**Background**

Owners of small bench lathes turn long, slender bars that bend away from the tool, or whose free end must be faced, drilled or bored. They need a fixed steady rest: a support that clamps to the bed and holds a round bar on the spindle axis. It is for one lathe family of 210 mm swing.

**Goals**

- Support round steel bar from 3 to 45 mm in diameter.
- Let a 30 mm bar go in or out without threading its whole length through the rest.
- Let the user set each contact by hand in steps of 0.05 mm, then lock it.
- Once locked, hold 500 N pushing outward on any one contact, with the bar moving less than 0.1 mm.
- Run at up to 60 m/min surface speed with hand oiling, without scoring the bar.
- Clamp and release from above with one spanner.

**Constraints**

- Spindle axis: 105 mm above the flat way.
- Bed: a raised 90° V-way, 13 mm wide in the plane of the flat way, its centre 24.5 mm to one side of the spindle's vertical plane. The flat way is on the other side.
- Gap between the ways: 35 to 36 mm, centred under the spindle. The ways are 9 to 16 mm thick, with flat undersides that can be reached from below.
- Length taken up along the bed: 75 mm at most, so that the carriage keeps its travel.
- Mass: 1.8 kg at most, as it is lifted on and off with one hand.
- Surroundings: chips, cutting oil and an unheated workshop.
- Volume: 2,000 a year.
- Works cost: 45 euros at most, packed.

The designer's answer:

**What the bar asks of the rest**

The hard case is 500 N outward on one contact. It tries to slide the contact back, bend the frame and tip the rest off the bed. The bar also has to stay within 0.1 mm, so stiffness matters as much as strength.

**1. Three sliding fingers, one upright**

Two contacts cannot stop a bar from lifting, so I use three at 120°. The lower two carry the weight. Rollers would run cooler, but they press chips into the bar and add three bearings and pins to the cost. Plain brass fingers with oil are cheaper and softer than the bar.

**2. An open C instead of a hinged ring**

A closed ring forces the user to thread the bar through. A hinged ring needs a pin, a latch and fitted joint faces, which the cost aim does not favour. I leave the ring open between the upright finger and one lower finger. The mouth is about 38 mm at its narrowest, so a 30 mm bar passes once the fingers are drawn back.

The price is an upper finger on the end of a curved arm. The ring is 70 mm in bore, 119 mm outside and 16 mm thick.

- **Strength.** The worst section is where a finger's channel crosses the arm's root. It is 24.5 x 12 mm, less an 8.05 mm stud hole. In the ring's plane, 500 N x 41 mm on 1,160 mm³ gives 17.7 MPa. The finger's line lies 10.5 mm behind the middle of that section, which adds about 11.5 MPa, and direct pull adds 2.2. The total of 31 MPa, before local peaks, is low for ductile iron that yields at 250 MPa.
- **Stiffness.** Over the free arc of 132°, deflection in the ring's plane is 1.4 x 500 x 47³ / (169,000 x 19,600) = 0.02 mm.

**3. Iron, sand cast**

Aluminium would save mass, but the same ring would bend about 2.4 times as far, and the V-groove would wear faster on a gritty bed. A plate ring with a welded foot needs more milling. At 2,000 a year a sand casting suits the shape. It is parted at the back, its outer walls taper 1.5° toward the front, and bore and window widen that way, so no core is needed.

**4. Finger tips that reach the centre**

Square ends 15.9 mm wide would meet around a 9.2 mm bar. Pointed to 120°, the three tips close onto the axis. Each keeps a land 1 mm wide, so the smallest bar is about 0.6 mm.

The finger is C360 brass, 61 x 15.9 x 9 mm, in a channel 16 mm wide. The 0.1 mm of play keeps it radial and still free to slide.

**5. One stud both locks and feeds**

A finger pushed by hand cannot be set to 0.05 mm. A feed screw needs a nut, and separate nut blocks on the rim would mean three more parts and their fixings. Instead, the M8 stud that locks the finger has a tapped M5 cross hole. The screw passes through the finger's outer end, runs along its slot and threads through the stud. At 0.8 mm a turn, 0.05 mm is 22.5° of knob.

A round 8 mm stud would keep only 13 mm² beside a 5 mm hole. The lock nut at 10 Nm pulls about 10 / (0.2 x 0.008) = 6,250 N, or 480 MPa there. An oblong neck of 8.4 x 12 mm leaves 40 mm², which is 156 MPa. The neck also keys the stud in the 8.5 mm slot and gives the M5 thread 12 mm of length.

**6. Locking on two faces**

The channel is 4 mm deep and the finger 9 mm thick, so the stud's head bears on the finger and not on the frame. Two faces at friction 0.12 hold 2 x 0.12 x 6,250 = 1,500 N. Friction could fall to 0.04 before 500 N moves the finger. A channel 9 mm deep would guide better, but it raises the stress at the arm's root from 31 to about 60 MPa.

**7. Standing on the V and one pad**

The V-groove sets the side position and squareness; with a pad on the flat way it sets the height. The rest of the sole is stepped back 0.5 mm so that nothing else touches.

One M10 bolt stands 12.5 mm in front of the ring. An open 16 mm spanner is about 35 mm wide across its jaws and would hit the neck, so a window behind the nut gives it room. The bolt can then stay close to the ring, which keeps the rest short along the bed.

At 15 Nm the bolt pulls about 7,500 N. On the V's side that resists tipping with 7,500 x 24.5 mm = 184 Nm, against 433 N x 105 mm = 45 Nm from a lower finger. Between V and pad the bolt's pull bends the foot with about 94 Nm, or 35 MPa on the 34 x 21.7 mm section beside the bolt hole.

**8. A clamp plate fed in from below**

A plate 34 mm long could drop through the gap and turn, but only 23 mm would remain beside the bolt hole, at about 260 MPa. At 48 mm long it carries about 160 MPa. It has to go in from below or from the bed's end. A channel traps the bolt's head, so one spanner is enough.

**Making it**

- Frame: sand cast in ductile iron GJS-400 with 2.5 mm of stock on back and sole. Channels are cut and stud holes reamed to 8.05 mm in one set-up, sole and V are cut in another. Paint stays out of the channels and the stud holes, where a coat would jam the studs.
- Fingers: sawn from drawn brass flat whose faces stay as drawn, then milled and drilled.
- Adjusting screws: turned, knurled and threaded from free-cutting bar, then blackened.
- Studs: cold headed with the shank held to 7.97 to 8.00 mm, thread rolled, cross-drilled and tapped in a jig, hardened to class 10.9, blackened.
- Clamp plate: sawn from tempered 42CrMo4 flat bar, milled from both sides, blackened.
- Bought: three M8 nuts and washers; one M10 x 50 bolt, to become M10 x 55 before release, with nut and washer.

**Putting it together**

1. Oil the channels and lay in the fingers, tips inward.
2. Push the studs through from the back, cross holes along the fingers.
3. Thread each screw through its finger's end into the stud.
4. Add lock washers and nuts.
5. Pass the bolt up through plate and foot; add washer and nut.
6. Check travel and locking on a bed with a test bar.

**Check against the brief**

- Bar of 3 to 45 mm: met, about 0.6 to 50 mm with the M5 thread fully engaged.
- 30 mm bar from the side: met, 38 mm mouth.
- Steps of 0.05 mm: met by the feed, but to be tested once locked. Only 9 mm of plain shank guides a slack stud. In a drilled 8.2 mm hole it could tilt 0.2 mm over that length, and locking would advance the finger by 0.2 x 4.5 / 9 = 0.1 mm. The holes are therefore reamed to 8.05 mm, which leaves 0.025 mm, or 0.04 mm with the smallest shank. The last touch is made with the nut finger-tight.
- 500 N held: met by calculation. Only 12 mm of iron is left under the channel, but the 31 MPa at the arm's root is still low.
- Movement under 0.1 mm: to be tested. The 0.02 mm leaves out bending out of the ring's plane and the joints.
- 60 m/min without scoring: not met at 500 N, to be tested at lighter loads. At 500 N a land bedded over its full width carries 500 / (1 x 9) = 56 MPa; a new one touches on a line and carries more, so it must bed in and be reset. At 60 m/min, or 1 m/s, the bedded land makes 56 MPa m/s, where handbooks allow oiled bronze bearings about 2. For full load at that speed the tip needs a far larger bearing face or a roller, unless the buyer names a lighter load; that question is still open.
- One spanner from above: met for clamping to the bed and releasing, with a 16 mm spanner. The fingers' lock nuts take a 13 mm one. To lift the rest off, the nut is removed and the plate taken out from below, or the rest is slid off the bed's end.
- Bed fit: met by the nominal sizes, but thin on 16 mm ways. There the bolt ends only 0.4 mm past the nut, less than its 0.75 mm end chamfer, so the nut's last thread is not fully engaged. The bolt must become an M10 x 55 before release, which would end 5.4 mm past the nut.
- 75 mm along the bed: met, 61 mm from the clamp plate's front edge to the stud heads.
- Mass of 1.8 kg: met by calculation, at 1.68 kg. With a 20 mm ring the rest would weigh 1.92 kg. The 16 mm ring, with neck and foot thinned to match, saves 0.24 kg, but the thinner section halves the ring's bending stiffness out of its plane, so the movement under 500 N must be tested at this size. The studs are 31 mm long, as on 35 mm ones the lock nuts could jam at the thread's end before they clamp. As 0.12 kg is little to spare on a sand casting, the first rests are to be weighed.
- Chips, cutting oil and an unheated workshop: not shown. Brass does not rust, but the milled iron is bare and the blackened steel needs oil. The paint must be chosen to stand cutting oil, and the feed tried with chips in the channels.
- Works cost: not costed, so the 45 euros are not shown; casting, machining, bought parts and packing must be priced before release. The one-piece C, the coreless casting and the stud's double duty serve it; the ductile iron, the stronger plate and the reaming count against it.

Other trade-offs: the screws only push. The lower fingers follow them out by weight while the channels are clean, and the upper one is lifted by hand and held by a finger-tight nut. The clamp nut needs only 15 Nm, but a hand on the spanner can reach a full M10 torque, about 50 Nm, and a cracked foot can let go of a turning bar. The frame is therefore cast in ductile iron GJS-400, at a higher price, which yields at 250 MPa and stretches before it cracks.

At 50 Nm the section beside the bolt hole carries 35 x 50 / 15 = 117 MPa. The likely place to crack is the V's relief. The V takes about 12,800 N there, which pushes the groove's outer side outward and upward with 6,400 N each. If only the 29 mm of foot in front of the ring carried this, the 16 mm of iron above the relief would see 6,400 x 16 / 1,240 + 6,400 / (29 x 16) = 97 MPa. Corners of 1 mm radius would raise that about 2.6 times, to the yield point. The relief has corners of 1.5 mm, which raise it about 2.2 times, to 213 MPa.

The clamp plate then carries 160 x 50 / 15 = 533 MPa, so it is of tempered 42CrMo4, which yields at 750 MPa, instead of C45; a thicker one would add to a mass that has little to spare.

design.py (build123d, millimetres) builds the pieces and their assembly, and ends with product, the parts list, where each made piece names the folder of its shop programs. Its other words: bodies: what moves as one, the first standing still; joints: a tree, each at 0 in the pose drawn; after: joints that move first; holds_by: the pair that keeps a setting, or hand, or load; stops: copies that meet at the end of a range; followers: pushed along until they touch; order: each copy with the way it comes from, and how far; show: about six seconds of the product at work; stands: false if it is held, hung or bolted down; mounted: what a wall, door or bench holds; comes_out: pulls right out; pushed: stays until it is moved on; part_of: the larger machine; yearly: how many are made in a year; spec: the ratings, loads, sizes and flows of such a product; turn: leaves its place by turning.

FILE: design.py
"""Fixed steady rest with an open C-frame, for a bench lathe of 210 mm swing."""
from math import cos, hypot, radians, sin, sqrt, tan

from build123d import *


# Frame: origin on the spindle axis, in the ring's front face; cast sizes hold in that face
CENTRE_HEIGHT = 105
RING_R, BORE_R = 59.5, 35
RING_T = 16
HORN = 17  # each end of the C, from its finger's axis
MOUTH_WAY, MOUTH_HALF = 150, 60  # the C opens between two fingers, and its ends run along them
NECK_W, FLANK_ANGLE, NECK_BLEND = 67, 48, 10
FOOT_H, FOOT_OUT = 23, 29
WINDOW = ((-3, 44, 24), (6, 40, 23.5), (23, 36, 22))  # y, width, height: it flares toward the nut
WINDOW_R = 7
DRAFT, EDGE_R, CORNER_R, ROOT_R = 1.5, 1.5, 2.5, 2
CAST_STOCK = 2.5  # milled off back and sole
FINGER_ANGLES = (0, 120, 240)  # clockwise from upright
STUD_CIRCLE_R, BOLT_Y = 47, -12.5
CHANNEL_L, CHANNEL_W, CHANNEL_DEPTH, CHANNEL_R = 30, 16, 4, 1  # finger guides in the back, shallow and rounded as one crosses the root of the C's arm
VEE_X, VEE_W = 24.5, 13  # for the bed's 90 degree V-way, which has no standard: check it on the lathe
RELIEF_W, RELIEF_DEPTH, RELIEF_R = 4, 6.5, 1.5  # rounded to stay below yield with the clamp nut at 50 Nm
BED_GAP = 2 * VEE_X - VEE_W  # between the ways, at the most
SOLE_STEP = 0.5  # the sole clears the bed, which bears only the V's flanks and a pad on the flat way
STUD_HOLE, BOLT_HOLE = 8.05, 11  # the stud holes are reamed, so that locking hardly tilts the studs
BOLT_SEAT_W, BOLT_SEAT_DEPTH = 22, 0.8  # the foot's draft is milled level under the washer, through the window

# Finger: origin at the point of its flanks, in its back; the screws stay fully engaged on work up to 50 across
SIDE_PLAY = 0.1
FINGER_L, FINGER_W = 61, CHANNEL_W - SIDE_PLAY
FINGER_T = 9
FINGER_BEVEL = CHANNEL_R
TIP_ANGLE, TIP_LAND = 120, 1
SLOT_W, SLOT_FROM = 8.5, 7
END_WALL, SLOT_CORNER_R = 4, 3  # the slot's outer end is squarer, for the stud's neck
SLOT_BEVEL = 0.3  # clears the radius under the stud's head
SCREW_HOLE = 6.4  # the screw is still free in it when the stud's neck has caught in the slot

# Adjusting screw, ISO metric M5
SCREW_D, SCREW_PITCH, SCREW_L = 5, 0.8, 45
SHOULDER_D, SHOULDER_L, SHOULDER_CHAMFER = 8, 12, 0.4
KNOB_D, KNOB_L = 12, 18
KNURL_TEETH, KNURL_DEPTH, KNURL_TWIST = 30, 0.25, 96  # diamond knurl; the twist is in degrees over the knob's length
SCREW_CHAMFER = 0.6
RUN_OUT = 2  # plain shank under the shoulder

# T-head stud, ISO metric M8
STUD_D, STUD_PITCH, STUD_L, STUD_CHAMFER = 8, 1.25, 31, 0.8
STUD_THREAD_L, STUD_ROOT_R = 13, 0.3
HEAD_D, HEAD_FLATS, HEAD_T, HEAD_EDGE_R, HEAD_ROOT_R = 19, 16, 3.5, 0.5, 0.2
STUD_NECK_W, STUD_NECK_L, STUD_NECK_R = SLOT_W - SIDE_PLAY, 12, 1  # it keys the stud in the slot, and keeps the thread's section beside the cross hole
STUD_NECK_H, CROSS_SINK_D = FINGER_T - 0.4, 5.6

# Clamp plate, as packed. On the lathe it is fed in from below, a quarter turn on: its tongue stands between the ways and its steps bear under them
PLATE_L, PLATE_W, PLATE_T = 48, 50, 14
TONGUE_PLAY = 1.5  # a side
TONGUE_W, TONGUE_H = BED_GAP - 2 * TONGUE_PLAY, 8
TRAP_W, TRAP_DEPTH = 16.4, 5  # channel that keeps the bolt's head from turning

# Bought fasteners
BOLT_D, BOLT_PITCH, BOLT_L, BOLT_AF, BOLT_HEAD = 10, 1.5, 50, 16, 6.4
CLAMP_NUT_H, LOCK_NUT_AF, LOCK_NUT_H = 8.4, 13, 6.8
LOCK_WASHER, CLAMP_WASHER = (8.4, 18, 1.5), (10.5, 22, 2)
NUT_SINK = 0.4

SLOPE = tan(radians(DRAFT))
FOOT_TOP = FOOT_H - CENTRE_HEIGHT
BOLT_SEAT_Z = FOOT_TOP - BOLT_SEAT_DEPTH
CHANNEL_FLOOR = RING_T - CHANNEL_DEPTH
SLOT_L = FINGER_L - END_WALL - SLOT_FROM
FINGER_BACK = CHANNEL_FLOOR + FINGER_T
SCREW_Y = CHANNEL_FLOOR + FINGER_T / 2
PLATE_Z = BOLT_HEAD - TRAP_DEPTH
AXIS_Z = PLATE_Z + PLATE_T + CENTRE_HEIGHT
ON_BASE = (Align.CENTER, Align.CENTER, Align.MIN)


def frame_casting():
    """The frame as it leaves the sand, parted at its back."""
    back, flank = RING_T + CAST_STOCK, radians(FLANK_ANGLE)
    sole = -CENTRE_HEIGHT - CAST_STOCK - (back + FOOT_OUT) * SLOPE
    with BuildPart() as casting:
        with BuildSketch(Plane.XZ.offset(-back)) as outline:
            radius, neck, horn = (size + back * SLOPE for size in (RING_R, NECK_W / 2, HORN))
            waist = (neck * sin(flank) - radius) / cos(flank)
            side = [(neck, sole), (neck, waist), (radius * sin(flank), -radius * cos(flank))]
            Circle(radius)
            Polygon(*side, *[(-x, z) for x, z in reversed(side)], align=None)
            Circle(BORE_R - back * SLOPE, mode=Mode.SUBTRACT)
            with PolarLocations(horn / sin(radians(MOUTH_HALF)), 1, start_angle=MOUTH_WAY):
                ends = [Vector(2 * radius, 0).rotate(Axis.Z, angle) for angle in (-MOUTH_HALF, MOUTH_HALF)]
                Polygon((0, 0), *ends, align=None, mode=Mode.SUBTRACT)
            fillet(outline.vertices().filter_by(lambda v: v.X < 0 and v.Y > -BORE_R), CORNER_R)
            fillet(outline.vertices().filter_by_position(Axis.Y, waist - 1, waist + 1), NECK_BLEND)
        extrude(amount=back + FOOT_OUT, taper=DRAFT)
        with BuildSketch(Plane.YZ) as step:  # only the foot stands out in front
            Polygon((-FOOT_OUT, FOOT_TOP - FOOT_OUT * SLOPE), (0, FOOT_TOP), (0, 2 * RING_R), (-FOOT_OUT, 2 * RING_R), align=None)
            fillet(step.vertices().sort_by(Axis.Y)[1], ROOT_R)
        extrude(amount=2 * RING_R, both=True, mode=Mode.SUBTRACT)
        front = casting.faces().filter_by(Plane.XZ).sort_by(Axis.Y)[:2]
        fillet([edge for face in front for edge in face.edges().sort_by(Axis.Z)[1:]], EDGE_R)
        for y, width, height in WINDOW:
            with BuildSketch(Plane.XZ.offset(-y)), Locations((0, FOOT_TOP + y * SLOPE + height / 2)):
                RectangleRounded(width, height, WINDOW_R)
        loft(mode=Mode.SUBTRACT)
    return casting.part


def make_frame():
    with BuildPart() as frame:
        add(frame_casting())
        split(bisect_by=Plane.XZ.offset(-RING_T))
        split(bisect_by=Plane.XY.offset(-CENTRE_HEIGHT))
        with BuildSketch(Plane.XZ.offset(-RING_T)), PolarLocations(STUD_CIRCLE_R, len(FINGER_ANGLES), start_angle=90):
            Rectangle(CHANNEL_L, CHANNEL_W)
        extrude(amount=CHANNEL_DEPTH, mode=Mode.SUBTRACT)
        fillet(frame.edges(Select.LAST).filter_by(GeomType.LINE).filter_by(lambda edge: abs(edge.center().Y - CHANNEL_FLOOR) < 0.01), CHANNEL_R)
        with Locations(Plane.XZ), PolarLocations(STUD_CIRCLE_R, len(FINGER_ANGLES), start_angle=90):
            Hole(STUD_HOLE / 2)
        with BuildSketch(Plane.XZ):
            with Locations((VEE_X, -CENTRE_HEIGHT)):
                RegularPolygon(VEE_W / 2, 4)
                RectangleRounded(RELIEF_W, 2 * RELIEF_DEPTH, RELIEF_R)
            with Locations((-BED_GAP / 2, -CENTRE_HEIGHT)):
                Rectangle(NECK_W, 2 * SOLE_STEP, align=(Align.MIN, Align.CENTER))
            with Locations((0, BOLT_SEAT_Z + WINDOW_R)):
                SlotCenterToCenter(BOLT_SEAT_W, 2 * WINDOW_R)
        extrude(amount=FOOT_OUT, both=True, mode=Mode.SUBTRACT)
        with Locations((0, BOLT_Y, BOLT_SEAT_Z)):
            Hole(BOLT_HOLE / 2)
    return frame.part


def finger_outline():
    """Corners of the finger, anticlockwise from the tip."""
    rise = 1 / tan(radians(TIP_ANGLE / 2))
    side = [(TIP_LAND / 2, rise * TIP_LAND / 2), (FINGER_W / 2, rise * FINGER_W / 2), (FINGER_W / 2, FINGER_L)]
    return side + [(-x, y) for x, y in reversed(side)]


def make_finger():
    with BuildPart() as finger:
        with BuildSketch():
            Polygon(*finger_outline(), align=None)
            with Locations((0, SLOT_FROM + SLOT_L / 2)):
                SlotOverall(SLOT_L, SLOT_W, rotation=90, mode=Mode.SUBTRACT)
                RectangleRounded(SLOT_W, SLOT_L / 2, SLOT_CORNER_R, align=ON_BASE[1:], mode=Mode.SUBTRACT)
        extrude(amount=FINGER_T)
        chamfer(finger.faces().sort_by(Axis.Z)[-1].outer_wire().edges().filter_by(Axis.Y), FINGER_BEVEL)
        chamfer(finger.faces().sort_by(Axis.Z)[0].inner_wires().edges(), SLOT_BEVEL)
        with Locations(finger.faces().sort_by(Axis.Y)[-1]):
            Hole(SCREW_HOLE / 2, END_WALL + SLOT_W / 2)
    return finger.part


def make_adjusting_screw():
    """Origin in the shoulder that pushes the finger."""
    with BuildPart() as screw:
        with BuildSketch(mode=Mode.PRIVATE) as teeth:
            Polygon(*[Vector(KNOB_D / 2 - n % 2 * KNURL_DEPTH, 0).rotate(Axis.Z, 180 * n / KNURL_TEETH) for n in range(2 * KNURL_TEETH)], align=None)
        with Locations((0, 0, SHOULDER_L)):
            for twist, mode in ((KNURL_TWIST, Mode.ADD), (-KNURL_TWIST, Mode.INTERSECT)):
                add(Solid.extrude_linear_with_rotation(teeth.face(), (0, 0, 0), (0, 0, KNOB_L), twist), mode=mode)
        with BuildSketch(Plane.XZ), Locations((0, SHOULDER_L)):
            rim = KNOB_D / 2 - SCREW_CHAMFER
            Polygon((0, 0), (rim, 0), (rim + KNOB_L / 2, KNOB_L / 2), (rim, KNOB_L), (0, KNOB_L), align=None)
        revolve(mode=Mode.INTERSECT)
        for diameter, length, bevel in ((SHOULDER_D, SHOULDER_L, SHOULDER_CHAMFER), (SCREW_D, -SCREW_L, SCREW_CHAMFER)):
            with BuildSketch():
                Circle(diameter / 2)
            extrude(amount=length)
            chamfer(screw.edges().sort_by(Axis.Z)[0], bevel)
    return screw.part


def make_stud():
    """Origin under the head. Its tapped cross hole is the nut of the adjusting screw."""
    with BuildPart() as stud:
        with BuildSketch():
            Circle(HEAD_D / 2)
        extrude(amount=HEAD_T)
        fillet(stud.edges().filter_by(GeomType.CIRCLE), HEAD_EDGE_R)
        Box(HEAD_FLATS, 2 * HEAD_D, HEAD_D, mode=Mode.INTERSECT)
        for diameter, length in ((hypot(STUD_NECK_W, STUD_NECK_L), STUD_NECK_H), (STUD_D, STUD_L)):
            with BuildSketch():
                Circle(diameter / 2)
            extrude(amount=-length)
        fillet(stud.faces().filter_by(Plane.XY).sort_by(Axis.Z)[1].inner_wires().edges(), STUD_ROOT_R)
        with BuildSketch():
            Circle(HEAD_D / 2)
            RectangleRounded(STUD_NECK_W, STUD_NECK_L, STUD_NECK_R, mode=Mode.SUBTRACT)
        extrude(amount=-FINGER_T, mode=Mode.SUBTRACT)
        fillet(stud.faces().filter_by(Plane.XY).sort_by(Axis.Z)[-2].inner_wires().edges(), HEAD_ROOT_R)
        chamfer(stud.edges().sort_by(Axis.Z)[0], STUD_CHAMFER)
        with Locations(*[Location((0, way * STUD_NECK_L / 2, -FINGER_T / 2), (-way * 90, 0, 0)) for way in (1, -1)]):
            CounterSinkHole(SCREW_D / 2, CROSS_SINK_D / 2, counter_sink_angle=90)
    return stud.part


def make_clamp_plate():
    with BuildPart() as plate:
        with BuildSketch(Plane.YZ):
            Rectangle(PLATE_W, PLATE_T - TONGUE_H, align=ON_BASE[1:])
            Rectangle(TONGUE_W, PLATE_T, align=ON_BASE[1:])
            Rectangle(TRAP_W, TRAP_DEPTH, align=ON_BASE[1:], mode=Mode.SUBTRACT)
        extrude(amount=PLATE_L / 2, both=True)
        Hole(BOLT_HOLE / 2)
    return plate.part


def hexagon(flats, height):
    with BuildPart() as body:
        with BuildSketch():
            RegularPolygon(flats / 2, 6, major_radius=False)
        extrude(amount=height)
        with BuildSketch(Plane.XZ):
            Polygon((0, 0), (flats / 2, 0), (flats / 2 + height / 2 / tan(radians(30)), height / 2), (flats / 2, height), (0, height), align=None)
        revolve(mode=Mode.INTERSECT)
    return body.part


def make_nut(thread, flats, height):
    with BuildPart() as nut:
        add(hexagon(flats, height))
        Hole(thread / 2)
        chamfer(nut.edges().filter_by(GeomType.CIRCLE).group_by(SortBy.RADIUS)[0], NUT_SINK)
    return nut.part


def make_clamp_bolt():
    with BuildPart() as bolt:
        add(hexagon(BOLT_AF, BOLT_HEAD))
        with BuildSketch():
            Circle(BOLT_D / 2)
        extrude(amount=-BOLT_L)
        chamfer(bolt.edges().sort_by(Axis.Z)[0], BOLT_PITCH / 2)
    return bolt.part


def make_washer(bore, outside, thickness):
    with BuildPart() as washer:
        Cylinder(outside / 2, thickness, align=ON_BASE)
        Hole(bore / 2)
    return washer.part


if __name__ == "__main__":
    finger, screw, stud = make_finger(), make_adjusting_screw(), make_stud()
    lock_washer, lock_nut = make_washer(*LOCK_WASHER), make_nut(STUD_D, LOCK_NUT_AF, LOCK_NUT_H)
    stations = [Location((0, 0, AXIS_Z), (0, angle, 0)) for angle in FINGER_ANGLES]
    assembly = Compound(children=[
        Location((0, 0, AXIS_Z)) * make_frame(),  # Frame-1
        *[at * Location((0, FINGER_BACK, 0), (90, 0, 0)) * finger for at in stations],  # Finger
        *[at * Location((0, FINGER_BACK, STUD_CIRCLE_R), (-90, 0, 0)) * stud for at in stations],  # Stud
        *[at * Location((0, SCREW_Y, FINGER_L)) * screw for at in stations],  # Adjusting screw
        *[at * Location((0, 0, STUD_CIRCLE_R), (90, 0, 0)) * lock_washer for at in stations],  # Lock washer
        *[at * Location((0, -LOCK_WASHER[2], STUD_CIRCLE_R), (90, 0, 0)) * lock_nut for at in stations],  # Lock nut
        Location((0, BOLT_Y, PLATE_Z)) * make_clamp_plate(),  # Clamp plate-1
        Location((0, BOLT_Y, BOLT_HEAD), (180, 0, 0)) * make_clamp_bolt(),  # Clamp bolt-1
        Location((0, BOLT_Y, AXIS_Z + BOLT_SEAT_Z)) * make_washer(*CLAMP_WASHER),  # Clamp washer-1
        Location((0, BOLT_Y, AXIS_Z + BOLT_SEAT_Z + CLAMP_WASHER[2]), (0, 0, 25)) * make_nut(BOLT_D, BOLT_AF, CLAMP_NUT_H),  # Clamp nut-1
    ])

OUTWARD = {n: [sin(radians(angle)), 0, cos(radians(angle))] for n, angle in enumerate(FINGER_ANGLES, 1)}
STUD_AT = {n: [STUD_CIRCLE_R * x, SCREW_Y, AXIS_Z + STUD_CIRCLE_R * z] for n, (x, _, z) in OUTWARD.items()}
NECK_REACH = STUD_NECK_L / 2 - STUD_NECK_R + SLOT_W / 2 - sqrt((SLOT_W / 2 - STUD_NECK_R)**2 - (STUD_NECK_W / 2 - STUD_NECK_R)**2)
STROKE = STUD_CIRCLE_R - NECK_REACH - SLOT_FROM  # until the slot's inner end meets the corners of the stud's neck
SCREW_OUT = STUD_CIRCLE_R + STUD_NECK_L / 2 - (FINGER_L - SCREW_L)  # until the screw leaves the stud
FULL_FEED = SCREW_OUT - STUD_NECK_L  # with the whole thread engaged
KNOB_TURN = 360 / SCREW_PITCH  # degrees a millimetre
SLACKEN = 90
LOCK_TURN = 360 * (STUD_L - FINGER_BACK - LOCK_WASHER[2]) / STUD_PITCH
PLATE_DROP = BOLT_HEAD + BOLT_L - (AXIS_Z + BOLT_SEAT_Z + CLAMP_WASHER[2])  # until the nut leaves the bolt
CLAMP_TURN = 360 * PLATE_DROP / BOLT_PITCH

product = {
    "name": "Lathe steady rest",
    "yearly": 2000,
    "part_of": "bench lathe of 210 mm swing",
    "stands": False,
    "mounted": ["Frame-1"],  # the bed's ways, 9 to 16 thick, are squeezed between sole and plate and are not drawn
    "pieces": {
        "Frame": {"folder": "frame", "material": "cast iron", "finish": "#566b78 paint"},  # ductile, grade GJS-400
        "Finger": {"folder": "finger", "material": "brass C360", "finish": "brass"},
        "Adjusting screw": {"folder": "adjusting_screw", "material": "free-cutting steel 11SMnPb30", "finish": "blackened steel",
                            "threads": [{"male": True, "d": SCREW_D, "pitch": SCREW_PITCH, "from": [0, 0, -RUN_OUT], "to": [0, 0, -SCREW_L]}]},
        "Stud": {"folder": "stud", "material": "bolt steel 23MnB4", "finish": "blackened steel",
                 "threads": [{"male": True, "d": STUD_D, "pitch": STUD_PITCH, "from": [0, 0, STUD_THREAD_L - STUD_L], "to": [0, 0, -STUD_L]},
                             {"male": False, "d": SCREW_D, "pitch": SCREW_PITCH, "from": [0, -STUD_NECK_L / 2, -FINGER_T / 2], "to": [0, STUD_NECK_L / 2, -FINGER_T / 2]}]},
        "Clamp plate": {"folder": "clamp_plate", "material": "steel 42CrMo4", "finish": "blackened steel"},  # quenched and tempered
        "Lock washer": {"bought": "plain washer NF E25-513 M8, 8.4 x 18 x 1.5", "material": "steel", "finish": "blackened steel"},
        "Lock nut": {"bought": "ISO4032 M8", "finish": "blackened steel"},
        "Clamp bolt": {"bought": f"ISO4017 M{BOLT_D}x{BOLT_L}", "finish": "blackened steel"},
        "Clamp washer": {"bought": "plain washer NF E25-513 M10, 10.5 x 22 x 2", "material": "steel", "finish": "blackened steel"},
        "Clamp nut": {"bought": "ISO4032 M10", "finish": "blackened steel"},
    },
    "bodies": {
        "frame": ["Frame-1"],  # with studs and washers, which are loose once their nuts are slack
        **{f"finger {n}": [f"Finger-{n}"] for n in OUTWARD},
        **{f"screw {n}": [f"Adjusting screw-{n}"] for n in OUTWARD},
        **{f"nut {n}": [f"Lock nut-{n}"] for n in OUTWARD},
        "bolt": ["Clamp bolt-1"],
        "plate": ["Clamp plate-1"],
        "clamp nut": ["Clamp nut-1"],
    },
    "joints": [
        *[{"name": f"lock {n}", "type": "screw", "on": "frame", "moves": f"nut {n}", "at": STUD_AT[n], "axis": [0, -1, 0],
           "pitch": STUD_PITCH, "range": [0, LOCK_TURN], "comes_out": True} for n in OUTWARD],
        *[{"name": f"feed {n}", "type": "screw", "on": "frame", "moves": f"screw {n}", "at": STUD_AT[n], "axis": OUTWARD[n],
           "pitch": SCREW_PITCH, "range": [0, SCREW_OUT * KNOB_TURN], "after": {f"lock {n}": SLACKEN}, "comes_out": True} for n in OUTWARD],
        # With the other two drawn back, a finger goes 2 past the centre, its reserve for wear
        *[{"name": f"slide {n}", "type": "slide", "on": "frame", "moves": f"finger {n}", "at": STUD_AT[n], "axis": OUTWARD[n],
           "range": [-SIDE_PLAY / 2, STROKE], "holds_by": [f"Stud-{n}", f"Finger-{n}"]} for n in OUTWARD],
        {"name": "bolt", "type": "turn-slide", "on": "frame", "moves": "bolt", "at": [0, BOLT_Y, 0], "axis": [0, 0, -1],
         "range": {"slide": [0, PLATE_DROP], "turn": [-180, 180]}, "after": {"clamp": SLACKEN}},
        {"name": "plate", "type": "slide", "on": "bolt", "moves": "plate", "at": [0, BOLT_Y, 0], "axis": [0, 0, 1], "range": [0, PLATE_DROP]},
        {"name": "clamp", "type": "screw", "on": "bolt", "moves": "clamp nut", "at": [0, BOLT_Y, 0], "axis": [0, 0, 1],
         "pitch": BOLT_PITCH, "range": [0, CLAMP_TURN], "comes_out": True},
    ],
    "followers": [
        # The feed is one-way: the lower fingers follow their screws out by their weight, the upper one is lifted by hand
        {"joint": "slide 1", "between": ["Finger-1", "Adjusting screw-1"], "pushed": True},  # its nut is left finger-tight to drag; with that slack it sinks onto the work
        *[{"joint": f"slide {n}", "between": [f"Finger-{n}", f"Adjusting screw-{n}"], "toward": 1} for n in (2, 3)],
        {"joint": "plate", "between": ["Clamp plate-1", "Clamp bolt-1"], "toward": -1},
        {"joint": "bolt.slide", "between": ["Clamp nut-1", "Clamp washer-1"], "toward": 1},
    ],
    "stops": [
        *[{"joint": f"slide {n}", "at": 0, "between": [f"Finger-{n}", f"Finger-{n % 3 + 1}"]} for n in OUTWARD],
        *[{"joint": f"slide {n}", "at": STROKE, "between": [f"Finger-{n}", f"Stud-{n}"]} for n in OUTWARD],
    ],
    "order": [
        {"put": ["Frame-1"]},
        *[{"put": [f"Finger-{n}"], "from": [0, 1, 0], "travel": 20} for n in OUTWARD],
        {"put": [f"Stud-{n}" for n in OUTWARD], "from": [0, 1, 0], "travel": 40},
        *[{"put": [f"Adjusting screw-{n}"], "from": OUTWARD[n], "travel": 55} for n in OUTWARD],
        {"put": [f"Lock washer-{n}" for n in OUTWARD], "from": [0, -1, 0], "travel": 20},
        {"put": [f"Lock nut-{n}" for n in OUTWARD], "from": [0, -1, 0], "travel": 20},
        {"put": ["Clamp plate-1"], "from": [0, 0, -1], "travel": 20},
        {"put": ["Clamp bolt-1"], "from": [0, 0, -1], "travel": 65},
        {"put": ["Clamp washer-1"], "path": [[0, 0, 25], [0, -40, 0]]},
        {"put": ["Clamp nut-1"], "path": [[0, 0, 25], [0, -40, 0]]},
    ],
    "show": [
        {"move": {"clamp": 3 * 360}, "seconds": 0.8},
        {"move": {"bolt.turn": 90}, "seconds": 0.7},
        {"move": {f"lock {n}": SLACKEN for n in OUTWARD}, "seconds": 0.6},
        {"move": {f"feed {n}": FULL_FEED * KNOB_TURN for n in OUTWARD}, "seconds": 2},
        {"move": {"slide 1": FULL_FEED}, "seconds": 0.5},  # lifted by hand
        {"move": {"lock 1": 0}, "seconds": 0.3},  # finger-tight, so that it drags
        {"move": {f"feed {n}": 12 * KNOB_TURN for n in OUTWARD}, "seconds": 1.5},
        {"move": {f"lock {n}": 0 for n in OUTWARD}, "seconds": 0.6},
    ],
    "spec": {
        "size": [163, 62, 211],
        "grams": 1680,
        "mates": [["Frame-1", "90 degree V-way and flat way of the lathe bed"], ["Clamp plate-1", "gap between the bed's ways"]],
        # The screws drive inward only, against the way their ranges are counted
        "work": [{"drive": f"feed {n}", "by": "finger", "out": f"slide {n}", "travel": 25, "newtons": 50} for n in OUTWARD],
        "loads": [*[{"on": f"Finger-{n}", "newtons": 500, "way": OUTWARD[n], "at": [0, SCREW_Y, AXIS_Z]} for n in OUTWARD],
                  # Tightening torques: each nut works against its own stack, not against work outside
                  {"joint": "lock 1", "newton_metres": 10}, {"joint": "clamp", "newton_metres": 15}],
    },
}
